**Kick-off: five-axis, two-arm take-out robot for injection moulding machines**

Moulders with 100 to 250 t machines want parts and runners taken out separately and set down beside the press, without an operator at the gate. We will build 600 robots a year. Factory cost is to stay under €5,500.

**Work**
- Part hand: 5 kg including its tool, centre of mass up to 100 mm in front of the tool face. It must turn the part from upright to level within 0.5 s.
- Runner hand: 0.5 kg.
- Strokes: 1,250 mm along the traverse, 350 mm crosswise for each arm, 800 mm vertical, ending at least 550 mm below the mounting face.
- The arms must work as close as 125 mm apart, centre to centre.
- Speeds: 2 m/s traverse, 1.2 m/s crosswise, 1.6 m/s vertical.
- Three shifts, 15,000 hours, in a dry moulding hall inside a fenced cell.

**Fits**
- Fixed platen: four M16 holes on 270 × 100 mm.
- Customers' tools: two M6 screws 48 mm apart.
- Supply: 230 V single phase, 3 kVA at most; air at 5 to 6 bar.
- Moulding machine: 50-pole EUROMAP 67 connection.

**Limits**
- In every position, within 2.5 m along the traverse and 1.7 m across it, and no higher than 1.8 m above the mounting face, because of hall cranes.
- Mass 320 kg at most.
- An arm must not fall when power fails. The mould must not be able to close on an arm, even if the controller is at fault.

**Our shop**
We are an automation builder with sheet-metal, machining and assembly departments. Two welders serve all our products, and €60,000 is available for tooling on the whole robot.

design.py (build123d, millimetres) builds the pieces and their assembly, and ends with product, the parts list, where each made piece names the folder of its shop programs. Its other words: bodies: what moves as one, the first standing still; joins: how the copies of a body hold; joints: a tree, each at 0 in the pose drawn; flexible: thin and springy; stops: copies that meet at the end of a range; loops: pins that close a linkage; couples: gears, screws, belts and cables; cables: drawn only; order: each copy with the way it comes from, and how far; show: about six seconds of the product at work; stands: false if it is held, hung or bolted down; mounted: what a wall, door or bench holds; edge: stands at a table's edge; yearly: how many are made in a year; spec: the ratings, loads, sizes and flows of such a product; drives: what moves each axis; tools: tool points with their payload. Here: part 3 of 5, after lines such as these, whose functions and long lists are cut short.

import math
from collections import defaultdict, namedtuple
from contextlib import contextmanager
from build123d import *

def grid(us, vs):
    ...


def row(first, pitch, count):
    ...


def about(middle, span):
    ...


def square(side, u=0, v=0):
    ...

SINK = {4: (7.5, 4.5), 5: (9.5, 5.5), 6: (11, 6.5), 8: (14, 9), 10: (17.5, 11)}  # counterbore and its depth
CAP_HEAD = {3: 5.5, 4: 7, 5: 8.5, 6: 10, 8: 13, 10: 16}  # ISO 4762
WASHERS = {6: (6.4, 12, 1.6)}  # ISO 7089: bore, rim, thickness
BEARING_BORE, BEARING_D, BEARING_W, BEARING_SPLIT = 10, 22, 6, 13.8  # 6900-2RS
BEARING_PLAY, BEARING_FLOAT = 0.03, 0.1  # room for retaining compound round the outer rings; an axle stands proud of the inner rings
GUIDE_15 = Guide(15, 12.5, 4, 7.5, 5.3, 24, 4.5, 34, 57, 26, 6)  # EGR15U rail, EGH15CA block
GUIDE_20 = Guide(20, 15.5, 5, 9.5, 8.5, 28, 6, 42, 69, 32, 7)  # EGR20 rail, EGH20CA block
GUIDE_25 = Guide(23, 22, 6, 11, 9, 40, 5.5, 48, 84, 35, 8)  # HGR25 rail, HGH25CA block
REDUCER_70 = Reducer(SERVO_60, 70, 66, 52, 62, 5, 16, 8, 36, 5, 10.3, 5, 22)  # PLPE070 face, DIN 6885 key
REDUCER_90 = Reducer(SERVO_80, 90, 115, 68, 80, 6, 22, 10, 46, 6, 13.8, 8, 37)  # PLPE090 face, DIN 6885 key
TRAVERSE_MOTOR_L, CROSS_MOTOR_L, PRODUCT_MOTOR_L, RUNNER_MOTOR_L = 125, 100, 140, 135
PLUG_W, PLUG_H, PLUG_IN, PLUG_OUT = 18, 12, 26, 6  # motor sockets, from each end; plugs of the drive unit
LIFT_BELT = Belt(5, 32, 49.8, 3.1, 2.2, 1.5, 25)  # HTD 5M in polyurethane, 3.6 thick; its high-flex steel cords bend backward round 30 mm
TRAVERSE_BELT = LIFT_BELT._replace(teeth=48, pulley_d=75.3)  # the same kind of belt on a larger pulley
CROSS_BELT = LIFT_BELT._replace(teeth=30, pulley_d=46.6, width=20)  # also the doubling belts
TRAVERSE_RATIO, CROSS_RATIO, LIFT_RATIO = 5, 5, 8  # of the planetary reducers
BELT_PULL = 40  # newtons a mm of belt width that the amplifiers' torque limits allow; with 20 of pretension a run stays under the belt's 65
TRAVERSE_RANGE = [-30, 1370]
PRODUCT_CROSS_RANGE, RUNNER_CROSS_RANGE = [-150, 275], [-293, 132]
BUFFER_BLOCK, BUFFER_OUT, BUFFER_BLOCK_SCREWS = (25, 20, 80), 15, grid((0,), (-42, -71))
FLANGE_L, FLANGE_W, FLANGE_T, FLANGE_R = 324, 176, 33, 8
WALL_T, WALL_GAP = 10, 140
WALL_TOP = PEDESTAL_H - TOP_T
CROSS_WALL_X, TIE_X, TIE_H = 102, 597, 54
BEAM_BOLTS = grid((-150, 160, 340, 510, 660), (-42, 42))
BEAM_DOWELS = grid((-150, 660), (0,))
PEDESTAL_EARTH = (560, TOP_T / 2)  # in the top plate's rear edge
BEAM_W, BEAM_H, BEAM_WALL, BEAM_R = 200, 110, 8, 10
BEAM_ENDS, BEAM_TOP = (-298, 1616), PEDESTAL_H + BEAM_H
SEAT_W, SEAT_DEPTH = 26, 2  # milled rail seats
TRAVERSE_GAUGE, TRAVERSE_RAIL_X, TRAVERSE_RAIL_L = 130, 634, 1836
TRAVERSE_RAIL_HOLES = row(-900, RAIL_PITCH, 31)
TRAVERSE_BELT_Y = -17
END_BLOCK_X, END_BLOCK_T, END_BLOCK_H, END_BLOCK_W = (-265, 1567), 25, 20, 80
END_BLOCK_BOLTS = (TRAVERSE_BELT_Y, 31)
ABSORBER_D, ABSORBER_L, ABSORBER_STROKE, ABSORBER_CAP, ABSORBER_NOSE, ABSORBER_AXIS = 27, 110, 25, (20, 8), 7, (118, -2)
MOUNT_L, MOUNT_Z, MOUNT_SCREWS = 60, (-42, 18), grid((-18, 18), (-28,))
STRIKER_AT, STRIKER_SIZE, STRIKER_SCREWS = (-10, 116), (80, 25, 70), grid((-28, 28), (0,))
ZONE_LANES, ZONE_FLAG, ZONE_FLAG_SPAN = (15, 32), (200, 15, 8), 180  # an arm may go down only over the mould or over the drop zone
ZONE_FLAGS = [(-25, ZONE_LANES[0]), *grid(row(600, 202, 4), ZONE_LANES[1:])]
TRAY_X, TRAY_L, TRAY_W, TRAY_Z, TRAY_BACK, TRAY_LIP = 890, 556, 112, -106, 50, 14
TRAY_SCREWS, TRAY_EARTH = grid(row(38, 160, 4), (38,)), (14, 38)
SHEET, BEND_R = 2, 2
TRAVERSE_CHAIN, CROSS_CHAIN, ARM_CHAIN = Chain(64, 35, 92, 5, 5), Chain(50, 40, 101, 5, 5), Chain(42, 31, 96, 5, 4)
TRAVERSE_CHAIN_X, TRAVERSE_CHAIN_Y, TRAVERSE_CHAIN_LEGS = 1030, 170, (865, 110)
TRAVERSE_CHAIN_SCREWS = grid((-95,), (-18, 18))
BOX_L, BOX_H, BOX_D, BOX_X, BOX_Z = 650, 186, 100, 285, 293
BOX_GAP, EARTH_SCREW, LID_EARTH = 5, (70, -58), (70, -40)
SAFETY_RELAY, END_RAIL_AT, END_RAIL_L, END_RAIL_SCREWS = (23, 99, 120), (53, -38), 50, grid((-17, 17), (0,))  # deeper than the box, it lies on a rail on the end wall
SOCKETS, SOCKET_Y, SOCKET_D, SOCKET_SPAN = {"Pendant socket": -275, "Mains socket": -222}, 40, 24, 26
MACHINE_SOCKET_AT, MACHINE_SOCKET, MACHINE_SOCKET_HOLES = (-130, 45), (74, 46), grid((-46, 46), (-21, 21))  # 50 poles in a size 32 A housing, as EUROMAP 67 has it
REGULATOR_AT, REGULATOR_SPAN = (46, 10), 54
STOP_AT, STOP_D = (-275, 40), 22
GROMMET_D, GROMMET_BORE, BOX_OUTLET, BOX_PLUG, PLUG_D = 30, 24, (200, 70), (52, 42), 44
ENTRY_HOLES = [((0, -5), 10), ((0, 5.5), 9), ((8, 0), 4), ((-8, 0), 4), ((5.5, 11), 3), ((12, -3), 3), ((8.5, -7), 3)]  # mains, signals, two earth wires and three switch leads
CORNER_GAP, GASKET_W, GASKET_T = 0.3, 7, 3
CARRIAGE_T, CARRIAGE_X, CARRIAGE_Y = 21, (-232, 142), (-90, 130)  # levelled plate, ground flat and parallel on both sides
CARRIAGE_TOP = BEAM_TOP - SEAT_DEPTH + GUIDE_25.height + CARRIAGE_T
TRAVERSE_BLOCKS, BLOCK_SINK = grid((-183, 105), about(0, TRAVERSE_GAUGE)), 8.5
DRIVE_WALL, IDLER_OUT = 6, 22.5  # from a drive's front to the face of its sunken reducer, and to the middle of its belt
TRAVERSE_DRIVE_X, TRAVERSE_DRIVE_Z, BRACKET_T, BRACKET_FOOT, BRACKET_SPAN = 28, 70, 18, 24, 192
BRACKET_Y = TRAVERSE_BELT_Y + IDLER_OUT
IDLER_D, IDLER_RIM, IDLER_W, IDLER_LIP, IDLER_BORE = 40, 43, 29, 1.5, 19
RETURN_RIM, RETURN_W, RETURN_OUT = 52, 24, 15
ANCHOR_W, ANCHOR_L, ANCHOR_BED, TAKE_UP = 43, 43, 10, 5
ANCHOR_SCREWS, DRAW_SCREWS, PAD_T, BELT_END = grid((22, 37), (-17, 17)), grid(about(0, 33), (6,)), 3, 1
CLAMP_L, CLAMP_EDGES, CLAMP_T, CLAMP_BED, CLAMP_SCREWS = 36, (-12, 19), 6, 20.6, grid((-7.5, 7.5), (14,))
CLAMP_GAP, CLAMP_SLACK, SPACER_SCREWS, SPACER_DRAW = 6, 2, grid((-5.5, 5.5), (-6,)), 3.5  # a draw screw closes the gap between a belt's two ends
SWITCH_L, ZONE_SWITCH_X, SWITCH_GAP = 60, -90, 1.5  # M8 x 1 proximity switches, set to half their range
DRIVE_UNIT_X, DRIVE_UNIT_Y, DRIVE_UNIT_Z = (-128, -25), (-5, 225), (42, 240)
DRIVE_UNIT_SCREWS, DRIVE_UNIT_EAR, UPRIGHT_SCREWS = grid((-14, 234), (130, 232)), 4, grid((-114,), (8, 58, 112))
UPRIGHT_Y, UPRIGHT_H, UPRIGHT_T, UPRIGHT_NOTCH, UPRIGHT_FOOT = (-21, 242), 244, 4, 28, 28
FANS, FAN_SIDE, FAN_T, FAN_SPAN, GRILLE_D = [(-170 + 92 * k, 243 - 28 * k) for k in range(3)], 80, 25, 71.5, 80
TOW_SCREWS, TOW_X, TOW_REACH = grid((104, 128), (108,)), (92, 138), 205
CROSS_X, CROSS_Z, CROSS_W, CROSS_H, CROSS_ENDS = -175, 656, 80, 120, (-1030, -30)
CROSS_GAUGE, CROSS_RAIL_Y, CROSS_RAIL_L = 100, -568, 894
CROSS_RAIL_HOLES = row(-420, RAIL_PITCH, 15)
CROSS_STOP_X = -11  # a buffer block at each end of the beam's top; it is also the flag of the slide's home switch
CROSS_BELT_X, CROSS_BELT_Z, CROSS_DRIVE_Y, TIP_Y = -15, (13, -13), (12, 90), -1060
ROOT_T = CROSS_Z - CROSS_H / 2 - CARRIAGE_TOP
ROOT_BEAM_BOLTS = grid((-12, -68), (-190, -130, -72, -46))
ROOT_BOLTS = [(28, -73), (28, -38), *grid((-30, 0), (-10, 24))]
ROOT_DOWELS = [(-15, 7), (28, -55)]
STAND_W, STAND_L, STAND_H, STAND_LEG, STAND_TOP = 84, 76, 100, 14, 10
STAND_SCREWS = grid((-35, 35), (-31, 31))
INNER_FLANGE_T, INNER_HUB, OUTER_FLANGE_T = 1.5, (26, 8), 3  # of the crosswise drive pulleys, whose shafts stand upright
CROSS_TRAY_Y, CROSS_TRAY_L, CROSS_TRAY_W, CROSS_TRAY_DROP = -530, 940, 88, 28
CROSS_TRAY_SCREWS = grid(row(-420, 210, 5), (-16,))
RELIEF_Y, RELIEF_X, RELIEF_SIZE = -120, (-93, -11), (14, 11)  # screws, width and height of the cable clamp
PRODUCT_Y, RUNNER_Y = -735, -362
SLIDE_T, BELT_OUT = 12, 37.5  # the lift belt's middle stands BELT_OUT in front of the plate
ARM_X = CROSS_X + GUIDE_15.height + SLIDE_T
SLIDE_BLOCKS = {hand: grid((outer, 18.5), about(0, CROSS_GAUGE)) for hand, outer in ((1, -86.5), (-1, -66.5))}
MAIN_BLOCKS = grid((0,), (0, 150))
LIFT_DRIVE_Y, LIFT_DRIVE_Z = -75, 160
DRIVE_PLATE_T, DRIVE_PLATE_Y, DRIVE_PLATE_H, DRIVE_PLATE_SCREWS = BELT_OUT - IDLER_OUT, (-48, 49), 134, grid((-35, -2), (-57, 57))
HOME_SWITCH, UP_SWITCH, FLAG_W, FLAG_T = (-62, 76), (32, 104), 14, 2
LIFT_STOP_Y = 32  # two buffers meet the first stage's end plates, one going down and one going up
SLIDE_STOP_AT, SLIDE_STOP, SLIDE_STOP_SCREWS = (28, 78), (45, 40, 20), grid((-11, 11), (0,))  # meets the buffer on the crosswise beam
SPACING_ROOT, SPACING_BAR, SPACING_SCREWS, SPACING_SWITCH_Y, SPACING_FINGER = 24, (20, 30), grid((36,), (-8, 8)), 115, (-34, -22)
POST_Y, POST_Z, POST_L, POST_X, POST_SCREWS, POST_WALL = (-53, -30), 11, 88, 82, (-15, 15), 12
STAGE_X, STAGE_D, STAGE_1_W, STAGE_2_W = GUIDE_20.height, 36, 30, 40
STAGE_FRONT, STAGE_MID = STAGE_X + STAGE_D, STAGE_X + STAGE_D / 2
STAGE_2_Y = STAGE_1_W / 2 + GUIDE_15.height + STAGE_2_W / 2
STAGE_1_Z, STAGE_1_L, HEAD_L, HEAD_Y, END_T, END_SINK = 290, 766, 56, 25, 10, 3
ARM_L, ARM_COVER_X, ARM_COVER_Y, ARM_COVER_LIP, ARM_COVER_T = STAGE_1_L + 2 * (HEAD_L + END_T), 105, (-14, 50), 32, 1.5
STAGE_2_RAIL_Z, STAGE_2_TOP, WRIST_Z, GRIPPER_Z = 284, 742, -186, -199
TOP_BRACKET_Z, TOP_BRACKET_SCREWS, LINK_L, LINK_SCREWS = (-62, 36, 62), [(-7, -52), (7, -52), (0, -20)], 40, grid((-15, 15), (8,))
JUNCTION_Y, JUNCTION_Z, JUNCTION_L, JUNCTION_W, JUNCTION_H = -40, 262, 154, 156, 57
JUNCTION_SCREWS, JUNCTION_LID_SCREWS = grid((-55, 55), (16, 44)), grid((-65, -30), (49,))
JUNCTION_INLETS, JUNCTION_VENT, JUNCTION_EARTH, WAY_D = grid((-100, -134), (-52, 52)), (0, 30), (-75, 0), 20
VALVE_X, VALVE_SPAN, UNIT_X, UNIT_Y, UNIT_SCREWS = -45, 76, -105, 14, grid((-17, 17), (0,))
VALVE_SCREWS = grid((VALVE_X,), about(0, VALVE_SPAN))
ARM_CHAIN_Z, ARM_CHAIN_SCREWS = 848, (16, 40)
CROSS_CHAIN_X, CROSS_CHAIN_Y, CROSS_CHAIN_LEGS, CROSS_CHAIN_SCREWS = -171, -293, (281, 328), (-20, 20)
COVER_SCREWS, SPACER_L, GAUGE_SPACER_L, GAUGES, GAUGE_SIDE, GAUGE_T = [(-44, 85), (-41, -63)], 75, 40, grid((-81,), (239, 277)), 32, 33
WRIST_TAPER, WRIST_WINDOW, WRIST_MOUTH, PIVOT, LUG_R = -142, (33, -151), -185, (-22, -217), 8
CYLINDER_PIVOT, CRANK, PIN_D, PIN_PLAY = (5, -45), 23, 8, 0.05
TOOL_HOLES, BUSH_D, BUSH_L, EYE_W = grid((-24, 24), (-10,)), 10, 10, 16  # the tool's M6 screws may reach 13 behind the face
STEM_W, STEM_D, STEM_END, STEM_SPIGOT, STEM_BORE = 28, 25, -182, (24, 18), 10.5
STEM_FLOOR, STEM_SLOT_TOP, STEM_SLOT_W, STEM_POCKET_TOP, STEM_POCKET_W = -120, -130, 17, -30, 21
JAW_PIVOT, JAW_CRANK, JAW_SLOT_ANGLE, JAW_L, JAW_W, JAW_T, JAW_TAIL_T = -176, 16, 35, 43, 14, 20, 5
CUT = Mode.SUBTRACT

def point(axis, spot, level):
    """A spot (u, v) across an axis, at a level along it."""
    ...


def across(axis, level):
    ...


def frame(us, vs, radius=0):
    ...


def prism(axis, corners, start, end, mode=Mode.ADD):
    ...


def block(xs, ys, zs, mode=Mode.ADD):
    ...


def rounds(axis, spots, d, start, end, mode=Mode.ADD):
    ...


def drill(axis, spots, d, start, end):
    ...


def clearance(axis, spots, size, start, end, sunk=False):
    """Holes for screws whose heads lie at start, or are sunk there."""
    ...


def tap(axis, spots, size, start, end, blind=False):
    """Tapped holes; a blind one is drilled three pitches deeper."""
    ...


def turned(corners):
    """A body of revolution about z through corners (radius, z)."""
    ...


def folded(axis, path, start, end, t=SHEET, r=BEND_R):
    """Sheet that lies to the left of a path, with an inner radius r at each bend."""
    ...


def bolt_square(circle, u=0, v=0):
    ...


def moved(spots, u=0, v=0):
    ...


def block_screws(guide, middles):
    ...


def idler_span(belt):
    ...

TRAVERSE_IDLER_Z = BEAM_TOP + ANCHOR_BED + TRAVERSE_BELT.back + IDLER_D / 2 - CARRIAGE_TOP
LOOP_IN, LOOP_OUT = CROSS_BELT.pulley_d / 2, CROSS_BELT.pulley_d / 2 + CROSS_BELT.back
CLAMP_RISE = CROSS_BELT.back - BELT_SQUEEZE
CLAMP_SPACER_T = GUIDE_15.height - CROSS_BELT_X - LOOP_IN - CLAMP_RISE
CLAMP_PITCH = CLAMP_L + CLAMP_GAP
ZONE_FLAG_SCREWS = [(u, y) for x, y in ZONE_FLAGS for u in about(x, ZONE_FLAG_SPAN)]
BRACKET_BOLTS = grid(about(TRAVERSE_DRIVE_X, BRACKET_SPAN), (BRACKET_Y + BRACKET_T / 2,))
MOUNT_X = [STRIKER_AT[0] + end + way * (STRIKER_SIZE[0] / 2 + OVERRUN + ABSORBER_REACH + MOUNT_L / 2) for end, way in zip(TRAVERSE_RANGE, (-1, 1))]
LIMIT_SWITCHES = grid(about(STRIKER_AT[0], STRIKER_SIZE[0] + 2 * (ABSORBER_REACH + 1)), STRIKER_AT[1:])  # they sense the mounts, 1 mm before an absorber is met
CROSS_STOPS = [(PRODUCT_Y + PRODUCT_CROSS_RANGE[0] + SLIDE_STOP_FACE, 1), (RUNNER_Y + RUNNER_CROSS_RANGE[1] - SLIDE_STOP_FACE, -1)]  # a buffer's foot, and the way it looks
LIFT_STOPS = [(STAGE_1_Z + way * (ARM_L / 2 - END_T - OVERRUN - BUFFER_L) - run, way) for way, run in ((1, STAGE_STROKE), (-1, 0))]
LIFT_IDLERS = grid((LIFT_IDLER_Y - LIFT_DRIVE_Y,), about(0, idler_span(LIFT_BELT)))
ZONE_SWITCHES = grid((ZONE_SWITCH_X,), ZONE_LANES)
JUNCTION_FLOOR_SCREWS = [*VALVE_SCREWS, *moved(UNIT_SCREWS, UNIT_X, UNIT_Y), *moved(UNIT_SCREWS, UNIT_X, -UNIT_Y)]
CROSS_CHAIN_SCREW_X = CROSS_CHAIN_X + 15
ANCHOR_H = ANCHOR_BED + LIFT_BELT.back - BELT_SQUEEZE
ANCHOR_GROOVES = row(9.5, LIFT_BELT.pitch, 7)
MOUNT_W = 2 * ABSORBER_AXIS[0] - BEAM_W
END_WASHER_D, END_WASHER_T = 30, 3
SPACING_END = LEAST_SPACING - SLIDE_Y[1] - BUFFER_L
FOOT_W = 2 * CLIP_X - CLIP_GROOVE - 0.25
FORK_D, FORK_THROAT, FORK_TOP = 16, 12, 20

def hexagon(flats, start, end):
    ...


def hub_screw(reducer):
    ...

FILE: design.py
def make_reducer_input(reducer):
    """Slit clamp hub and sun gear."""
    with BuildPart() as part:
        servo, back = reducer.servo, -reducer.length
        rounds("z", [(0, 0)], reducer.pilot - 4, back + 6, back + servo.shaft_l + 3)
        rounds("z", [(0, 0)], reducer.shaft, back + servo.shaft_l + 3, -0.4 * reducer.length - 0.1)
        drill("z", [(0, 0)], servo.shaft, back, back + servo.shaft_l)
        block((0, servo.side), (-0.5, 0.5), (back, back + 22), CUT)
        block((0, servo.side), about(0, servo.side), (back + 21, back + 22), CUT)
        clearance("y", [hub_screw(reducer)], servo.screw, 0, servo.screw)
        drill("y", [hub_screw(reducer)], CAP_HEAD[servo.screw] + 0.5, servo.screw, servo.side)
        tap("y", [hub_screw(reducer)], servo.screw, 0, -servo.side)
    return part.part


def make_belt_run(belt, length):
    """The straight run of an open belt."""
    with BuildPart() as part:
        block(about(0, length), about(0, belt.width), (0, belt.back))
        for way, x in grid((1, -1), ANCHOR_GROOVES):
            block(about(way * (length / 2 - x + BELT_END), belt.groove - 0.05), about(0, belt.width), (0.1 - belt.depth, 0))
    return part.part


def make_belt_loop(belt, reach):
    """The loop that an open belt makes round its pulley and under two idlers, which lie `reach` along x. It travels with the drive"""
    with BuildPart() as part:
        with BuildSketch(across("z", -belt.width / 2)):
            with Locations((reach, 0)):
                SlotCenterToCenter(2 * reach, belt.pulley_d + 2 * belt.back)
                SlotCenterToCenter(2 * reach, belt.pulley_d, mode=CUT)
            with Locations((reach, 0)):
                Rectangle(4 * reach, 4 * belt.pulley_d, align=(Align.MIN, Align.CENTER), mode=CUT)
        extrude(amount=belt.width)
        with BuildSketch(across("z", -belt.width / 2)):
            with Locations(*grid((reach,), about(0, idler_span(belt)))):
                Circle(IDLER_D / 2 + belt.back)
                Circle(IDLER_D / 2, mode=CUT)
            with Locations((reach, 0)):
                Rectangle(IDLER_D / 2 - 0.1, idler_span(belt), align=(Align.MIN, Align.CENTER), mode=Mode.INTERSECT)
        extrude(amount=belt.width)
    return part.part


def cut_length(span):
    """Of a belt round two pulleys, in whole teeth: it stops short by the gap between its clamps, which the draw screw takes up."""
    belt = CROSS_BELT
    return (2 * span + belt.teeth * belt.pitch - CLAMP_GAP) // belt.pitch * belt.pitch


def make_two_pulley_belt(span):
    """An open length whose ends meet at two belt clamps."""
    with BuildPart() as part:
        with BuildSketch(across("z", -CROSS_BELT.width / 2)):
            SlotCenterToCenter(span, 2 * LOOP_OUT)
            SlotCenterToCenter(span, 2 * LOOP_IN, mode=CUT)
        extrude(amount=CROSS_BELT.width)
    return part.part

def chain_loop(chain, legs):
    """A closed drag chain that bends about y toward +x, with legs (upper, lower)."""
    for grow, width, mode in ((0, chain.width, Mode.ADD), (chain.skin, chain.width - 2 * chain.side, CUT)):
        out, inner, (upper, lower) = chain.radius - grow, chain.radius - chain.depth + grow, legs
        with BuildSketch(Plane.XZ) as side:
            with BuildLine():
                Polyline((0, out), (-upper, out), (-upper, inner), (0, inner))
                ThreePointArc((0, inner), (inner, 0), (0, -inner))
                Polyline((0, -inner), (-lower, -inner), (-lower, -out), (0, -out))
                ThreePointArc((0, -out), (out, 0), (0, out))
            make_face()
        extrude(side.sketch, width / 2, both=True, mode=mode)


CROSS_CHAIN_TAPS = grid([CROSS_CHAIN_Y - JUNCTION_Y - y for y in CROSS_CHAIN_SCREWS], about(0, 2 * (CROSS_CHAIN_SCREW_X - CROSS_CHAIN_X)))
ARM_CHAIN_LEGS = (ARM_CHAIN_Z - STAGE_2_TOP - LINK_L - 0.2, ARM_CHAIN_Z - JUNCTION_Z)
ARM_CHAIN_TAPS = grid([z - ARM_CHAIN_LEGS[1] for z in ARM_CHAIN_SCREWS], (ARM_CHAIN.depth / 2 - ARM_CHAIN.radius,))


def make_traverse_chain():
    with BuildPart() as part:
        chain_loop(TRAVERSE_CHAIN, TRAVERSE_CHAIN_LEGS)
        tap("z", TRAVERSE_CHAIN_SCREWS, 4, -TRAVERSE_CHAIN.radius, TRAVERSE_CHAIN.skin - TRAVERSE_CHAIN.radius)
    return part.part


def make_cross_chain():
    with BuildPart() as part:
        chain_loop(CROSS_CHAIN, CROSS_CHAIN_LEGS)
        tap("z", CROSS_CHAIN_TAPS, 4, CROSS_CHAIN.radius, CROSS_CHAIN.radius - CROSS_CHAIN.skin)
    return part.part


def make_arm_chain():
    with BuildPart() as part:
        chain_loop(ARM_CHAIN, ARM_CHAIN_LEGS)
        tap("y", ARM_CHAIN_TAPS, 4, *about(0, ARM_CHAIN.width))
    return part.part


def make_chain_end():
    with BuildPart() as part:
        chain = ARM_CHAIN
        block((-chain.depth, 0), about(0, chain.width), (0, LINK_L))
        block((chain.skin - chain.depth, -chain.skin), about(0, chain.width - 2 * chain.side), (0, LINK_L), CUT)
        tap("x", LINK_SCREWS, 3, 0, -6)
    return part.part


def make_proximity_switch():
    """M8 x 1 threaded barrel that senses toward -z."""
    with BuildPart() as part:
        rounds("z", [(0, 0)], 8, -SWITCH_L, 0)
    return part.part


def make_fan():
    with BuildPart() as part:
        prism("z", frame(about(0, FAN_SIDE), about(0, FAN_SIDE), 4), 0, FAN_T)
        drill("z", [(0, 0)], FAN_SIDE - 4, 0, FAN_T)
        clearance("z", square(FAN_SPAN), 4, 0, FAN_T)
        rounds("z", [(0, 0)], 30, 0, FAN_T - 3)
        with BuildSketch(across("z", FAN_T - 1.5)):  # finger guard
            for d in (66, 54, 42, 30, 18):
                Circle(d / 2 + 0.8)
                Circle(d / 2 - 0.8, mode=CUT)
            for turn in (0, 90):
                Rectangle(FAN_SIDE - 2, 1.6, rotation=turn)
        extrude(amount=1.5)
        with BuildSketch():  # struts
            for turn in (45, -45):
                Rectangle(FAN_SIDE, 4, rotation=turn)
        extrude(amount=3)
        with Locations((0, 0, 12)), PolarLocations(24, 7):  # blades
            Box(22, 20, 1.2, rotation=(35, 0, 0))
    return part.part


def make_drive_unit():
    """Five servo amplifiers and the controller in one case; origin on the back of its ears."""
    with BuildPart() as part:
        depth = DRIVE_UNIT_X[1] - DRIVE_UNIT_X[0]
        block((DRIVE_UNIT_EAR / 2, depth), DRIVE_UNIT_Y, DRIVE_UNIT_Z)
        for z in row(DRIVE_UNIT_Z[0] + 32, 12, 12):  # heat sink, in line with the fans
            block((8, 34), DRIVE_UNIT_Y, about(z, 7), CUT)
        (front, back), (low, top) = DRIVE_UNIT_Y, DRIVE_UNIT_Z
        for z in {z for _, z in DRIVE_UNIT_SCREWS}:  # mounting ears
            block((0, DRIVE_UNIT_EAR), UPRIGHT_Y, about(z, 14))
        for z in (151, 165, 196, 218):  # keyed plugs
            block((40, depth - 4), (front - PLUG_OUT, front), about(z, 11))
        for y in (20, 140, 170, 200):
            block((14, 44), about(y, 16), (top, top + PLUG_OUT))
        for y in (155, 173, 205):
            block((depth, depth + PLUG_OUT), about(y, 15), (top - 70, top - 15))
        clearance("x", DRIVE_UNIT_SCREWS, 4, 0, DRIVE_UNIT_EAR)
    return part.part


def make_eared_case(size, span):
    """A case (width, length, height) on a thin foot with two screw holes along y: line filter, braking resistor."""
    with BuildPart() as part:
        width, length, height = size
        prism("z", frame(about(0, width), about(0, length), 3), 0, height)
        prism("z", frame(about(0, 16), about(0, span + 12), 3), 0, 2)
        clearance("z", grid((0,), about(0, span)), 4, 0, 2)
    return part.part


DIN_W, DIN_H, DIN_HAT = 35, 7.5, 27


def make_din_rail(length, holes):
    with BuildPart() as part:
        lip, hat = DIN_W / 2, DIN_HAT / 2
        folded("x", [(DIN_H - 1, lip), (DIN_H - 1, hat), (0, hat), (0, -hat), (DIN_H - 1, -hat), (DIN_H - 1, -lip)], *about(0, length), t=1, r=0.8)
        clearance("y", holes, 4, 0, 1)
    return part.part


def make_switchgear(width, height, depth):
    """A device that clips on the rail; its front is stepped for the terminals."""
    with BuildPart() as part:
        half = [(4, DIN_W / 2 - 0.6), (4, height / 2), (0.7 * depth, height / 2), (0.7 * depth, 0.28 * height), (depth, 0.28 * height)]
        hook = [(DIN_H, DIN_W / 2), (DIN_H - 1, DIN_W / 2), (DIN_H - 1, DIN_W / 2 - 0.6)]
        prism("x", hook + half + [(y, -z) for y, z in (hook + half)[::-1]], *about(0, width))
    return part.part


def make_socket():
    """Round flange socket with a keyed shell; the flange bears on z = 0."""
    with BuildPart() as part:
        prism("z", frame(about(0, SOCKET_SPAN + 8), about(0, SOCKET_SPAN + 8), 3), 0, 3)
        rounds("z", [(0, 0)], SOCKET_D, -14, 18)
        drill("z", [(0, 0)], SOCKET_D - 5, 6, 18)
        block((SOCKET_D / 2 - 4, SOCKET_D / 2 - 2), (-1, 1), (6, 18))
        clearance("z", square(SOCKET_SPAN), 3, 0, 3)
    return part.part


def make_machine_socket():
    """Bulkhead housing with a keyed insert; the flange bears on z = 0."""
    with BuildPart() as part:
        (length, width), (x, y) = MACHINE_SOCKET, MACHINE_SOCKET_HOLES[-1]
        prism("z", frame(about(0, 2 * x + 10), about(0, 2 * y + 14), 4), 0, 3)
        prism("z", frame(about(0, length), about(0, width), 3), -14, 22)
        prism("z", frame(about(0, length - 5), about(0, width - 5), 1), 12, 22, CUT)
        block((length / 2 - 6, length / 2 - 2), (-2, 2), (12, 22))
        clearance("z", MACHINE_SOCKET_HOLES, 3, 0, 3)
    return part.part


def make_lid_gasket():
    """A foam strip round the inside of the lid, on which the box's rim presses."""
    with BuildPart() as part:
        length, height = BOX_L - SHEET, BOX_H - SHEET
        prism("y", frame(about(0, length), about(0, height)), -GASKET_T, 0)
        prism("y", frame(about(0, length - 2 * GASKET_W), about(0, height - 2 * GASKET_W)), -GASKET_T, 0, CUT)
    return part.part


def make_stop_button():
    with BuildPart() as part:
        turned([(0, -36), (10, -36), (10, -12), (STOP_D / 2, -12), (STOP_D / 2, 0), (15, 0), (15, 8), (10, 8), (10, 18), (20, 18), (20, 28, 7), (0, 30)])
    return part.part


def make_regulator():
    """Filter regulator with knob, bowl and gauge on its wall bracket, which bears on z = 0; x is up."""
    with BuildPart() as part:
        block(about(0, 22), about(0, REGULATOR_SPAN + 14), (0, 2))
        clearance("z", grid((0,), about(0, REGULATOR_SPAN)), 4, 0, 2)
        block(about(0, 34), about(0, 22), (2, 14))
        block(about(0, 34), about(0, 40), (12, 52))
        rounds("x", [(0, 32)], 28, 0, 55)
        rounds("x", [(0, 32)], 36, -85, 0)
        rounds("z", [(0, 0)], 32, 52, 66)
    return part.part


def make_grommet(d, bore, wall=SHEET, lip=2):
    with BuildPart() as part:
        rim = d / 2 + lip
        turned([(bore / 2, -2), (rim, -2), (rim, 0), (d / 2, 0), (d / 2, wall), (rim, wall), (rim, wall + 2), (bore / 2, wall + 2)])
    return part.part


def make_cable_entry():
    """Seals the box's top round each line, and grips it."""
    with BuildPart() as part:
        add(make_grommet(GROMMET_D, 0))
        for spot, d in ENTRY_HOLES:
            drill("z", [spot], d, -SHEET, 2 * SHEET)
    return part.part


def make_cable_clamp():
    """A bridge over the lines that leave the hood."""
    with BuildPart() as part:
        (left, right), (width, height) = RELIEF_X, RELIEF_SIZE
        block((left - 6, right + 6), about(0, width), (0, height))
        block((left + 5, right - 6), about(0, width), about(5, 7.2), CUT)
        clearance("z", grid(RELIEF_X, (0,)), 4, 0, height)
    return part.part


VALVE_SIZE, UNIT_SIZE = (46, 62, 40), (48, 18, 26)


def make_valve_block():
    """Manifold with three solenoid valves."""
    with BuildPart() as part:
        length, width, height = VALVE_SIZE
        block(about(0, length), about(0, width + 26), (0, 10))
        for y in row(-21, 21, 3):
            prism("y", frame(about(0, length), (9, height), 1), *about(y, 20))
        clearance("z", moved(VALVE_SCREWS, -VALVE_X), 4, 0, 10)
    return part.part


def make_small_unit():
    """Air manifold, vacuum ejector or terminal block, on two screws."""
    with BuildPart() as part:
        length, width, height = UNIT_SIZE
        block(about(0, length), about(0, width), (0, 10))
        block(about(0, length - 26), about(0, width), (10, height))
        clearance("z", UNIT_SCREWS, 4, 0, 10)
    return part.part


def make_pressure_switch():
    with BuildPart() as part:
        prism("z", frame(about(0, GAUGE_SIDE), about(0, GAUGE_SIDE), 1), 0, GAUGE_T)
        rounds("z", [(0, 0)], 5, -8, 0)
    return part.part


def make_fitting():
    """Banjo elbow: the tube goes in at its side."""
    with BuildPart() as part:
        turned([(1.5, -3), (2.5, -3), (2.5, 0), (4, 0), (4, 8), (0, 8), (0, 5), (1.5, 5)])
    return part.part


ROD_PIN = (PIVOT[0] + CRANK, PIVOT[1] - CRANK)
CYLINDER_L = math.dist(CYLINDER_PIVOT, ROD_PIN)


def make_flip_cylinder():
    """Bore 40, stroke 50, with air cushions, two throttles and two reed switches; origin on its pivot, the rod toward -z. The stop screws leave 2 mm of stroke at each end."""
    with BuildPart() as part:
        rounds("z", [(0, 0)], 42, -126, -16)
        block(about(0, 16), about(0, 14), (-17, 0))
        rounds("x", [(0, 0)], 16, *about(0, FOOT_W))
        drill("x", [(0, 0)], PIN_D + PIN_PLAY, *about(0, FOOT_W))
        rounds("y", grid((0,), (-24, -118)), 9, 14, 30)
        for z in (-56, -102):
            block((-11, -5), (16, 24), about(z, 16))
        drill("z", [(0, 0)], 40, -110, -48)
        drill("z", [(0, 0)], EYE_W + 0.1, -126, -108)
    return part.part


def make_flip_rod():
    with BuildPart() as part:
        rounds("z", [(0, 0)], 39.9, -108, -96)
        rounds("z", [(0, 0)], EYE_W, 12 - CYLINDER_L, -107)
        block(about(0, EYE_W), about(0, 12), (-CYLINDER_L, 13 - CYLINDER_L))
        rounds("x", [(0, -CYLINDER_L)], 16, *about(0, EYE_W))
        drill("x", [(0, -CYLINDER_L)], PIN_D + PIN_PLAY, *about(0, EYE_W))
    return part.part


GRIP_ROD_END = JAW_PIVOT + JAW_CRANK + FORK_THROAT + 1 - STEM_FLOOR
GRIP_BARREL, GRIP_TOP, GRIP_SWITCH_Z = 17.4, 62, (19, 37)


def make_grip_cylinder():
    """Bore 16, single acting, with end covers of 20 and an M10 x 1 nose below z = 0; its port is on top."""
    with BuildPart() as part:
        r = GRIP_BARREL / 2
        turned([(2.55, -8), (5, -8), (5, 0), (6, 0), (6, 3), (10, 3), (10, 15), (r, 15), (r, 42), (10, 42), (10, 52), (0, 52), (0, 40), (8, 40), (8, 17), (2.55, 17)])
        hexagon(8, 52, GRIP_TOP)
    return part.part


def make_grip_switch():
    """A reed switch on a spring clip, which is a little closer than the barrel."""
    with BuildPart() as part:
        rounds("z", [(0, 0)], GRIP_BARREL + 0.8, *about(sum(GRIP_SWITCH_Z) / 2, 6))
        drill("z", [(0, 0)], GRIP_BARREL - 0.2, *GRIP_SWITCH_Z)
        block((GRIP_BARREL / 5, GRIP_BARREL), about(0, 2 * GRIP_BARREL), GRIP_SWITCH_Z, CUT)
        block((-STEM_W / 2, -GRIP_BARREL / 2), about(0, 6), GRIP_SWITCH_Z)
    return part.part


def make_grip_rod():
    with BuildPart() as part:
        turned([(0, GRIP_ROD_END), (2.5, GRIP_ROD_END), (2.5, 18), (7.95, 18), (7.95, 26), (0, 26)])
        for way in (1, -1):  # flats for a spanner
            block(about(0, 6), (2 * way, 3 * way), (GRIP_ROD_END + 12.5, GRIP_ROD_END + 16.5), CUT)
    return part.part


# ================================================================ putting it together
RIGHT, LEFT, BACK, FRONT, UP, DOWN = (1, 0, 0), (-1, 0, 0), (0, 1, 0), (0, -1, 0), (0, 0, 1), (0, 0, -1)
PLACES, BODIES, STEPS = defaultdict(list), defaultdict(list), [[]]
JOINS, JOINTS, STOPS, COUPLES, LOOPS, DRIVES, CABLES = [], [], [], [], [], [], []


class Link:
    """An origin and three axes that pieces are placed in; a mirrored link has its y turned round."""

    def __init__(self, origin, x=RIGHT, y=BACK, z=UP):
        self.origin, self.axes = Vector(origin), [Vector(x), Vector(y), Vector(z)]

    def way(self, direction):
        return sum((axis * amount for axis, amount in zip(self.axes, direction)), Vector())

    def at(self, spot=(0, 0, 0)):
        return self.origin + self.way(spot)

    def sub(self, spot, z=UP, x=None):
        x = Vector(x or (BACK if z[0] else RIGHT))
        return Link(self.at(spot), self.way(x), self.way(Vector(z).cross(x)), self.way(z))

    def place(self, spot=(0, 0, 0), z=UP, x=None):
        inner = self.sub(spot, z, x)
        return Plane(inner.origin, inner.axes[0], inner.axes[2]).location


def copy(body, piece, place):
    PLACES[piece].append(place)
    BODIES[body].append(name := f"{piece}-{len(PLACES[piece])}")
    return name


def step(names, way, travel=120):
    """`way` is the direction that the copies come from, or a list of moves."""
    STEPS[-1].append({"put": names, **({"path": way} if isinstance(way, list) else {"from": tuple(way), "travel": travel})})
    return names


def put(body, piece, places, way, travel=120):
    """Places one copy, or a list of them, in one step of the order."""
    if isinstance(places, list):
        return step([copy(body, piece, place) for place in places], way, travel)
    return step([copy(body, piece, place=places)], way, travel)[0]


def lay(body, piece, place):
    """A belt is threaded round its pulleys. A drag chain is unrolled into its place, for which "threaded" is the nearest word"""
    STEPS[-1].append({"put": [name := copy(body, piece, place)], "in_place": "threaded"})
    return name


@contextmanager
def group(name, way, travel=0):
    STEPS.append([])
    yield
    steps = STEPS.pop()
    STEPS[-1].append({"group": name, "steps": steps})
    step(["@" + name], way, travel)


def fit(body, piece, link, way, spots, level, travel=60):
    """Copies that stand along `way`, at spots across it."""
    axis = "xyz"[[abs(c) for c in way].index(1)]
    return put(body, piece, [link.place(point(axis, spot, level), way) for spot in spots], link.way(way), travel)


def screws(body, size, length, link, way, spots, level, kind="Screw"):
    """Screws whose heads bear at `level` and look along `way`. All that ride on the carriage are set with thread locker."""
    return fit(body, f"{kind} M{size}x{length}", link, way, spots, level, length + 15)


def buttons(*words):
    return screws(*words, kind="Button screw")


def join(first, others, kind):
    JOINS.extend([first, other, kind] for other in ([others] if isinstance(others, str) else others))


def clinch(body, sheet, size, link, way, spots, level):
    """Self-clinching nuts, pressed into the face of a sheet that looks along `way`."""
    join(sheet, fit(body, f"Clinch nut M{size}", link, way, spots, level, 6), "press")


def joint(name, kind, on, moves, at, axis, span=None, **words):
    JOINTS.append({"name": name, "type": kind, "on": on, "moves": moves, "at": tuple(at), "axis": tuple(axis), **({"range": span} if span else {}), **words})


def fit_rail(body, piece, guide, link, holes, length):
    put(body, piece, link.place(), link.way(UP))
    screws(body, guide.screw, length, link, UP, grid(holes, (0,)), guide.rail_h - guide.sink_depth)


def fit_buffer(body, seat):
    """A block on a wall whose face is the seat's x = 0, and its buffer along z."""
    put(body, "Buffer block", seat.place(), seat.way(RIGHT))
    screws(body, 6, 30, seat, RIGHT, BUFFER_BLOCK_SCREWS, BUFFER_BLOCK[0] - SINK[6][1])
    fit(body, "Buffer", seat, UP, [(BUFFER_OUT, 0)], 0, 15)


def fit_belt_ends(body, seat, way, wall):
    """Each end of a belt is screwed between a clamp and a spacer in the open, and drawn to its place from `way`. The draw screw tensions the belt,
    and four screws through a wall then hold the ends. The seat lies between them on the belt's inner face, with x along the belt."""
    clamps, top, ends = [], CLAMP_RISE + CLAMP_SPACER_T, about(0, CLAMP_PITCH)
    for x in ends[::way[0]]:
        with group(f"belt end {len(PLACES['Clamp spacer']) + 1}", seat.way(way), 120):
            clamps.append(put(body, "Belt clamp", seat.place((x, 0, 0)), seat.way(DOWN), 20))
            put(body, "Clamp spacer", seat.place((x, 0, CLAMP_RISE)), seat.way(UP), 20)
            screws(body, 4, 16, seat, UP, moved(CLAMP_SCREWS, x), top - SINK[4][1])
    spot, reach = [(SPACER_DRAW, top - CLAMP_SPACER_T / 2)], way[0] * (CLAMP_PITCH + CLAMP_L) / 2
    screws(body, 5, 90, seat, way, spot, reach)
    fit(body, "Nut M5", seat, (-way[0], 0, 0), spot, -reach, 20)
    screws(body, 5, 25, seat, UP, [spot for x in ends for spot in moved(SPACER_SCREWS, x)], top + wall)
    return clamps[0]


def fit_switches(body, link, way, spots, face, wall):
    """Proximity switches that sense against `way`; a nut on each side of the wall sets their gap."""
    back = tuple(-c for c in way)
    fit(body, "Proximity switch", link, way, spots, face + sum(way) * SWITCH_L, SWITCH_L + 10)
    for side, level in zip((back, way), wall):
        fit(body, "Switch nut", link, side, spots, level, SWITCH_L - 15)


def fit_roller(name, carrier, seat, back_idler):
    """An axle, a roller with two bearings, and a screw that clamps the axle under a washer; the roller is a body of its own."""
    piece, axle_piece, out, width = ("Back idler", "Idler axle", IDLER_OUT, IDLER_W) if back_idler else ("Return pulley", "Return axle", RETURN_OUT, RETURN_W)
    way, tip = seat.way(UP), out + BEARING_W + BEARING_FLOAT
    put(carrier, axle_piece, seat.place(), way, 30)
    with group(name, way, 35):
        roller = put(name, piece, seat.place((0, 0, out - width / 2)), way)
        for z in (out - BEARING_W, out):
            _, outer = step([copy(carrier, "Bearing inner ring", seat.place((0, 0, z))), copy(name, "Bearing outer ring", seat.place((0, 0, z)))], way, 40)
            join(roller, outer, "glue")  # retaining compound
    put(carrier, "Washer M6", seat.place((0, 0, tip)), way, 20)
    screws(carrier, 6, 45 if back_idler else 35, seat, UP, [(0, 0)], tip + WASHERS[6][2], "Screw" if back_idler else "Button screw")
    joint(name, "hinge", carrier, name, seat.at((0, 0, out)), way)
    return roller


def fit_drive(axis, carrier, face, wall, reducer, ratio, names, sockets):
    """Reducer, servo motor and keyed pulley on a wall; `face` lies on the reducer's face, z along its shaft."""
    (motor_name, reducer_name, pulley_name), large = names, reducer is REDUCER_90
    face = Link(face.at(), face.way(RIGHT), face.way(UP).cross(face.way(RIGHT)), face.way(UP))
    rotor, wheel, way, here = f"{axis} rotor", f"{axis} pulley", face.way(UP), face.place()
    _, hub, output = step([copy(carrier, reducer_name, here), copy(rotor, f"{reducer_name} input", here), copy(wheel, f"{reducer_name} output", here)], -way, 80)
    buttons(carrier, reducer.screw, 20, face, UP, bolt_square(reducer.circle), wall)
    flange = face.place((0, 0, -reducer.length), x=sockets)
    case, shaft = step([copy(carrier, motor_name, flange), copy(rotor, f"{motor_name} rotor", flange)], -way, 60)
    size = reducer.servo.screw
    fit(carrier, f"Screw M{size}x{4 * size}", face, DOWN, bolt_square(reducer.servo.circle), -reducer.length - reducer.servo.flange, 190)
    fit(rotor, f"Screw M{size}x{16 if large else 12}", face, BACK, [hub_screw(reducer)], size, 70)
    join(hub, shaft, "clamp")
    stack = [(pulley_name, reducer.pulley_l), ("End washer", END_WASHER_T)]
    if not large:
        stack = [("Inner flange", INNER_HUB[1]), stack[0], ("Outer flange", OUTER_FLANGE_T)]
    level, fitted = reducer.collar, {}
    for piece, thickness in stack:
        fitted[piece] = put(wheel, piece, face.place((0, 0, level)), way, 50)
        level += thickness
    screws(wheel, reducer.end_screw, 20 if large else 16, face, UP, [(0, 0)], level)
    joint(wheel, "hinge", carrier, wheel, face.at((0, 0, reducer.collar)), way)
    joint(rotor, "hinge", carrier, rotor, face.at((0, 0, -reducer.length)), way)
    COUPLES.append({"follows": rotor, "drive": wheel, "ratio": ratio, "between": [hub, output], "unit": True})
    return fitted[pulley_name], [case, shaft]


def rate(axis, motor, torque, ratio, belt, brake=False):
    """Pull and speed at the belt from a motor of that rated torque at 3000 rpm, which gives three times as much for a moment, if the belt allows."""
    lead = belt.pitch * belt.teeth / ratio
    pull = round(0.95 * torque * 2000 * math.pi / lead)
    DRIVES.append({"joint": axis, "by": motor, "rated": pull, "peak": min(3 * pull, BELT_PULL * belt.width), "speed": 50 * lead, "brake": brake})


def couple_loop(axis, belt, pulley, idlers, run, loop):
    """The toothed pulley drives the axis through its open belt, and the back idlers only run along."""
    for k, idler in enumerate(idlers, 1):
        COUPLES.append({"follows": f"{axis} idler {k}", "drive": axis, "between": [idler, run], "friction": True})
    COUPLES.append({"follows": f"{axis} pulley", "drive": f"{axis} idler 1", "ratio": -math.pi * IDLER_D / (belt.pitch * belt.teeth),
                    "between": [pulley, idlers[0]], "belt": loop, "crossed": True})


def fit_anchors(body, seats, wall, belt_piece, belt_place):
    """Two anchors, each drawn toward its wall by two screws, the belt between them, and a pad on each of its ends. The second anchor takes up the slack."""
    for seat, gap in zip(seats, (0, TAKE_UP)):
        put(body, "Belt anchor", seat.place((gap, 0, 0)), seat.way(UP), 60)
        screws(body, 5, wall + gap + 10, seat, LEFT, DRAW_SCREWS, -wall)
    belt = lay(body, belt_piece, belt_place)
    for seat, gap in zip(seats, (0, TAKE_UP)):
        put(body, "Pressure pad", seat.place((gap, 0, ANCHOR_H)), seat.way(UP), 30)
        buttons(body, 4, 12, seat, UP, moved(ANCHOR_SCREWS, gap), ANCHOR_H + PAD_T)
    return belt


BASE = Link((0, 0, 0))
BEAM = BASE.sub((0, 0, BEAM_TOP))
BOX = BASE.sub((BOX_X, WALL_GAP / 2 + WALL_T + BOX_GAP, BOX_Z))
CARRIAGE = BASE.sub((0, 0, CARRIAGE_TOP))
CROSS = BASE.sub((CROSS_X, 0, CROSS_Z))
Arm = namedtuple("Arm", "name number hand link cross_range torque motor_l")
PRODUCT_ARM = Arm("Product", 1, 1, Link((ARM_X, PRODUCT_Y, CROSS_Z)), PRODUCT_CROSS_RANGE, 2.39, PRODUCT_MOTOR_L)
RUNNER_ARM = Arm("Runner", 2, -1, Link((ARM_X, RUNNER_Y, CROSS_Z), y=FRONT), RUNNER_CROSS_RANGE, 1.27, RUNNER_MOTOR_L)
WRIST = PRODUCT_ARM.link.sub((STAGE_MID, STAGE_2_Y, WRIST_Z))
GRIPPER = Link(RUNNER_ARM.link.at((STAGE_MID, STAGE_2_Y, GRIPPER_Z)))
TRAVERSE_RUN = (END_BLOCK_X[0] + END_BLOCK_T / 2 + BELT_END, END_BLOCK_X[1] - END_BLOCK_T / 2 - TAKE_UP - BELT_END)
LIFT_RUN_L = ARM_L - 2 * (END_T + BELT_END) - TAKE_UP
ZONE_SWITCH_Z, HOME_SWITCH_X, UP_SWITCH_X = BEAM_TOP + ZONE_FLAG[2] + SWITCH_GAP - CARRIAGE_TOP, CROSS_X - ARM_X - 1 + SWITCH_GAP, STAGE_X - FLAG_T - SWITCH_GAP
CROSS_DRIVE_Z = [z + REDUCER_70.pulley_l / 2 + INNER_HUB[1] + REDUCER_70.collar for z in CROSS_BELT_Z]
CROSS_SPANS = [y - TIP_Y for y in CROSS_DRIVE_Y]
LIMIT_SWITCH_Z = BEAM_TOP + ABSORBER_AXIS[1] + MOUNT_Z[1] + SWITCH_GAP - CARRIAGE_TOP
SPACING_SWITCH, SPACING_SWITCH_Z = (SPACING_BAR[0] / 2, SPACING_SWITCH_Y), SPACING_FINGER[1] + SWITCH_GAP
TRAY = BEAM.sub((TRAY_X, BEAM_W / 2, TRAY_Z))
END_WALL = Link(BOX.at((BOX_L / 2 - SHEET, *END_RAIL_AT)), BACK, LEFT, UP)
CROSS_PULLEYS, JUNCTION_BOXES = {}, {}


def build_pedestal():
    """MAG fillet welds, in a jig that holds the flange and the top plate parallel."""
    flange = put("frame", "Base flange", BASE.place(), UP)
    walls = put("frame", "Cross wall", [BASE.place((x, 0, WALL_TOP)) for x in (-CROSS_WALL_X, CROSS_WALL_X)], UP)
    sides = [put("frame", "Rear side plate", BASE.place((0, WALL_GAP / 2, 0)), BACK)]
    tie = put("frame", "Strut tie", BASE.place((TIE_X, 0, WALL_TOP)), FRONT)
    sides.append(put("frame", "Side plate", BASE.place((0, -WALL_GAP / 2 - WALL_T, 0)), FRONT))
    top = put("frame", "Top plate", BASE.place((0, 0, WALL_TOP)), UP)
    join(flange, walls + sides, "weld")
    join(top, sides + [tie], "weld")
    for side in sides:
        join(side, walls + [tie], "weld")

def build_traverse():
    join("Top plate-1", fit("frame", "Dowel 8x20", BASE, UP, BEAM_DOWELS, WALL_TOP + 1), "press")
    put("frame", "Traverse beam", BEAM.place(), UP)
    for way in (-1, 1):
        put("frame", "Screw M8x25", [BASE.place((x, y, WALL_TOP), DOWN) for x, y in BEAM_BOLTS if x * way > 0], [(0, 0, -100), (way * 700, 0, 0)])
    for y in about(0, TRAVERSE_GAUGE):
        fit_rail("frame", "Traverse rail", GUIDE_25, BEAM.sub((TRAVERSE_RAIL_X, y, -SEAT_DEPTH)), TRAVERSE_RAIL_HOLES, 20)
    put("carriage", "Traverse block", [BEAM.place((x, y, -SEAT_DEPTH)) for x, y in TRAVERSE_BLOCKS], LEFT, 450)
    put("frame", "Zone flag", [BEAM.place((x, y, 0)) for x, y in ZONE_FLAGS], UP)
    screws("frame", 4, 10, BEAM, UP, ZONE_FLAG_SCREWS, ZONE_FLAG[2] - SINK[4][1])
    put("frame", "End block", [BEAM.place((x, 0, 0)) for x in END_BLOCK_X], UP)
    screws("frame", 8, 20, BEAM, UP, grid(END_BLOCK_X, END_BLOCK_BOLTS), END_BLOCK_H - SINK[8][1])
    seats = [BEAM.sub((x + way[0] * END_BLOCK_T / 2, TRAVERSE_BELT_Y, 0), x=way) for x, way in zip(END_BLOCK_X, (RIGHT, LEFT))]
    run = fit_anchors("frame", seats, END_BLOCK_T, "Traverse belt", BEAM.place((sum(TRAVERSE_RUN) / 2, TRAVERSE_BELT_Y, ANCHOR_BED)))
    for x, way in zip(MOUNT_X, (RIGHT, LEFT)):
        mount = BEAM.sub((x, *ABSORBER_AXIS))
        with group(f"shock absorber {len(PLACES['Shock absorber']) + 1}", BACK, 60):
            put("frame", "Absorber mount", mount.place(), UP)
            fit("frame", "Shock absorber", mount, way, [(0, 0)], way[0] * (MOUNT_L / 2 + ABSORBER_NOSE), ABSORBER_L + 10)
            fit("frame", "Absorber nut", mount, (-way[0], 0, 0), [(0, 0)], -way[0] * MOUNT_L / 2)
        screws("frame", 10, 35, mount, BACK, MOUNT_SCREWS, MOUNT_W / 2 - SINK[10][1])
    with group("carriage plate", UP, 120):
        put("carriage", "Carriage plate", CARRIAGE.place(), UP)
        put("carriage", "Striker", CARRIAGE.place((*STRIKER_AT, -CARRIAGE_T)), DOWN)
        screws("carriage", 10, 30, CARRIAGE, UP, moved(STRIKER_SCREWS, *STRIKER_AT), -SINK[10][1])
        fit_switches("carriage", CARRIAGE, UP, LIMIT_SWITCHES, LIMIT_SWITCH_Z, (-CARRIAGE_T, 0))
        fit_switches("carriage", CARRIAGE, UP, ZONE_SWITCHES, ZONE_SWITCH_Z, (-CARRIAGE_T, 0))
    screws("carriage", 6, 20, CARRIAGE, UP, block_screws(GUIDE_25, TRAVERSE_BLOCKS), -BLOCK_SINK)
    joint("Z", "slide", "frame", "carriage", BEAM.at((0, 0, GUIDE_25.rail_h)), RIGHT, TRAVERSE_RANGE)

    front = CARRIAGE.sub((TRAVERSE_DRIVE_X, BRACKET_Y, TRAVERSE_DRIVE_Z), FRONT, DOWN)
    reach = TRAVERSE_DRIVE_Z - TRAVERSE_IDLER_Z
    with group("traverse drive", UP, 200):
        put("carriage", "Traverse bracket", CARRIAGE.place((TRAVERSE_DRIVE_X, BRACKET_Y, 0)), UP)
        pulley, motor = fit_drive("Z", "carriage", front.sub((0, 0, -DRIVE_WALL)), DRIVE_WALL, REDUCER_90, TRAVERSE_RATIO, ("Traverse motor", "Traverse reducer", "Traverse pulley"), LEFT)
        idlers = [fit_roller(f"Z idler {k}", "carriage", front.sub((reach, y, 0)), True) for k, y in enumerate(about(0, idler_span(TRAVERSE_BELT)), 1)]
    screws("carriage", 8, 40, CARRIAGE, UP, BRACKET_BOLTS, BRACKET_FOOT)
    couple_loop("Z", TRAVERSE_BELT, pulley, idlers, run, lay("carriage", "Traverse belt loop", front.place((0, 0, IDLER_OUT))))
    rate("Z", motor, 2.39, TRAVERSE_RATIO, TRAVERSE_BELT)

    put("frame", "Chain tray", TRAY.place(), BACK)
    buttons("frame", 5, 10, TRAY, BACK, TRAY_SCREWS, SHEET)
    for link, spot, face, length in ((TRAY, TRAY_EARTH, SHEET, 10), (BASE.sub((0, 0, WALL_TOP)), PEDESTAL_EARTH, FLANGE_W / 2, 8)):  # on masked spots
        fit("frame", "Earth lug", link, BACK, [spot], face, 10)
        buttons("frame", 4, length, link, BACK, [spot], face + 1)
    chain = BEAM.sub((TRAVERSE_CHAIN_X, TRAVERSE_CHAIN_Y, TRAY_Z + SHEET + TRAVERSE_CHAIN.radius))
    lay("frame", "Traverse chain", chain.place())
    buttons("frame", 4, 6, chain, DOWN, TRAVERSE_CHAIN_SCREWS, -TRAVERSE_CHAIN.radius - SHEET)
    put("carriage", "Tow bracket", CARRIAGE.place(), UP, 4)
    buttons("carriage", 5, 10, CARRIAGE, UP, TOW_SCREWS, SHEET)


def fit_cross_stop(y, way):
    fit_buffer("carriage", CROSS.sub((CROSS_STOP_X, y, CROSS_H / 2), (0, way, 0), UP))


def build_cross_beam():
    root = CROSS.sub((0, 0, -CROSS_H / 2))
    join("Carriage plate-1", fit("carriage", "Dowel 8x20", CARRIAGE, UP, moved(ROOT_DOWELS, CROSS_X), -12), "press")
    with group("crosswise beam", UP, 200):
        put("carriage", "Cross beam", CROSS.place(), UP)
        put("carriage", "Root bracket", root.place(), DOWN)
        screws("carriage", 8, 30, root, DOWN, ROOT_BEAM_BOLTS, SINK[8][1] - ROOT_T)
        for z in about(0, CROSS_GAUGE):
            fit_rail("carriage", "Cross rail", GUIDE_15, CROSS.sub((0, CROSS_RAIL_Y, z), RIGHT), CROSS_RAIL_HOLES, 16)
        tray = CROSS.sub((-CROSS_W, CROSS_TRAY_Y, CROSS_H / 2))
        put("carriage", "Cross tray", tray.place(), LEFT)
        buttons("carriage", 5, 10, tray, LEFT, CROSS_TRAY_SCREWS, -SHEET)
        fit_cross_stop(*CROSS_STOPS[1])
    screws("carriage", 8, 35, root, UP, ROOT_BOLTS, -SINK[8][1])
    for k, (y, z) in enumerate(zip(CROSS_DRIVE_Y, CROSS_DRIVE_Z), 1):
        top = CROSS.sub((CROSS_BELT_X, y, z))
        with group(f"X{k} drive", UP, 200):
            put("carriage", "Motor stand", top.place((0, 0, -STAND_H)), UP)
            CROSS_PULLEYS[k], motor = fit_drive(f"X{k}", "carriage", top.sub((0, 0, 0), DOWN), STAND_TOP, REDUCER_70, CROSS_RATIO, ("Cross motor", "Cross reducer", "Cross pulley"), (BACK, FRONT)[k - 1])
        screws("carriage", 6, 110, top, UP, STAND_SCREWS, 0)
        rate(f"X{k}", motor, 1.27, CROSS_RATIO, CROSS_BELT)


def build_slide(arm):
    link, body, axis, flip = arm.link, f"{arm.name} slide", f"Y{arm.number}", (0, 0, arm.hand)
    plate = put(body, f"{arm.name} slide plate", Location(link.at()), RIGHT)
    put(body, "Block 15", [link.place((-SLIDE_T - GUIDE_15.height, y, z), RIGHT) for y, z in SLIDE_BLOCKS[arm.hand]], LEFT)
    screws(body, 4, 12, link, RIGHT, block_screws(GUIDE_15, SLIDE_BLOCKS[arm.hand]), -SINK[4][1])
    put(body, "Slide stop", link.place((-SLIDE_T, *SLIDE_STOP_AT)), LEFT)
    screws(body, 6, 20, link, RIGHT, moved(SLIDE_STOP_SCREWS, *SLIDE_STOP_AT), -SINK[6][1])
    put(body, "Block 20", [link.place((STAGE_X, y, z), LEFT, UP) for y, z in MAIN_BLOCKS], RIGHT)
    screws(body, 5, 12, link, LEFT, block_screws(GUIDE_20, MAIN_BLOCKS), SINK[5][1] - SLIDE_T)
    for z, way in LIFT_STOPS:
        fit_buffer(body, link.sub((0, LIFT_STOP_Y, z), (0, 0, way)))
    put(body, "Doubling post", link.place((0, 0, POST_Z), flip), RIGHT)
    put(body, "Spacing bar" if arm is PRODUCT_ARM else "Spacing anvil", Location(link.at()), RIGHT)
    screws(body, 6, 20, link, LEFT, grid((sum(POST_Y) / 2,), [POST_Z + z for z in POST_SCREWS]) + SPACING_SCREWS, SINK[6][1] - SLIDE_T)
    box = link.sub((-SLIDE_T, JUNCTION_Y, JUNCTION_Z))
    join(plate, fit(body, "Long grommet", box, RIGHT, [JUNCTION_VENT], 0, 20), "snap")
    with group(f"{arm.name} junction box", LEFT, 120):
        JUNCTION_BOXES[arm.number] = sheet = put(body, "Junction box", box.place(), LEFT)
        clinch(body, sheet, 4, box, DOWN, JUNCTION_FLOOR_SCREWS, 0)
        clinch(body, sheet, 4, box, UP, [JUNCTION_EARTH], SHEET)
        for way in (BACK, FRONT):
            clinch(body, sheet, 4, box, way, JUNCTION_LID_SCREWS, way[1] * (SHEET - JUNCTION_W / 2))
    screws(body, 4, 14, box, RIGHT, JUNCTION_SCREWS, SLIDE_T - SINK[4][1])
    fit(body, "Nut M4", box, LEFT, JUNCTION_SCREWS, -SHEET, 20)
    drive = link.sub((0, LIFT_DRIVE_Y, LIFT_DRIVE_Z))
    front = drive.sub((DRIVE_PLATE_T, 0, 0), RIGHT, BACK)
    put(body, "Drive plate", drive.place(z=flip), RIGHT)
    screws(body, 6, 20, drive, RIGHT, DRIVE_PLATE_SCREWS, DRIVE_PLATE_T - SINK[6][1])
    pulley, motor = fit_drive(axis, body, front.sub((0, 0, -DRIVE_WALL)), DRIVE_WALL, REDUCER_90, LIFT_RATIO, (f"{arm.name} motor", "Lift reducer", "Lift pulley"), (0, arm.hand, 0))
    idlers = [fit_roller(f"{axis} idler {k}", body, front.sub((*spot, 0)), True) for k, spot in enumerate(LIFT_IDLERS, 1)]
    rate(axis, motor, arm.torque, LIFT_RATIO, LIFT_BELT, brake=True)
    fit_switches(body, link, RIGHT, [HOME_SWITCH], HOME_SWITCH_X, (-SLIDE_T, 0))
    fit_switches(body, link, LEFT, [UP_SWITCH], UP_SWITCH_X, (0, -SLIDE_T))
    fit(body, "Cover spacer", link, RIGHT, COVER_SCREWS, 0)
    if arm is PRODUCT_ARM:
        fit(body, "Buffer", link, BACK, [(SPACING_BAR[0] / 2, 0)], SPACING_END, 15)
        fit_switches(body, link, UP, [SPACING_SWITCH], SPACING_SWITCH_Z, about(0, SPACING_BAR[1]))
        fit(body, "Gauge spacer", link, RIGHT, GAUGES, 0)
        fit(body, "Pressure switch", link, RIGHT, GAUGES, GAUGE_SPACER_L)
    # The slides share their rails, so each has its whole stroke only with the other at its far end. Anywhere else the controller, then the spacing switch,
    # then the buffer between them ends it.
    parked = {"X2": RUNNER_CROSS_RANGE[1]} if arm is PRODUCT_ARM else {"X1": PRODUCT_CROSS_RANGE[0]}
    joint(f"X{arm.number}", "slide", "carriage", body, link.at((-SLIDE_T, 0, 0)), BACK, arm.cross_range, after=parked)
    return pulley, idlers, front
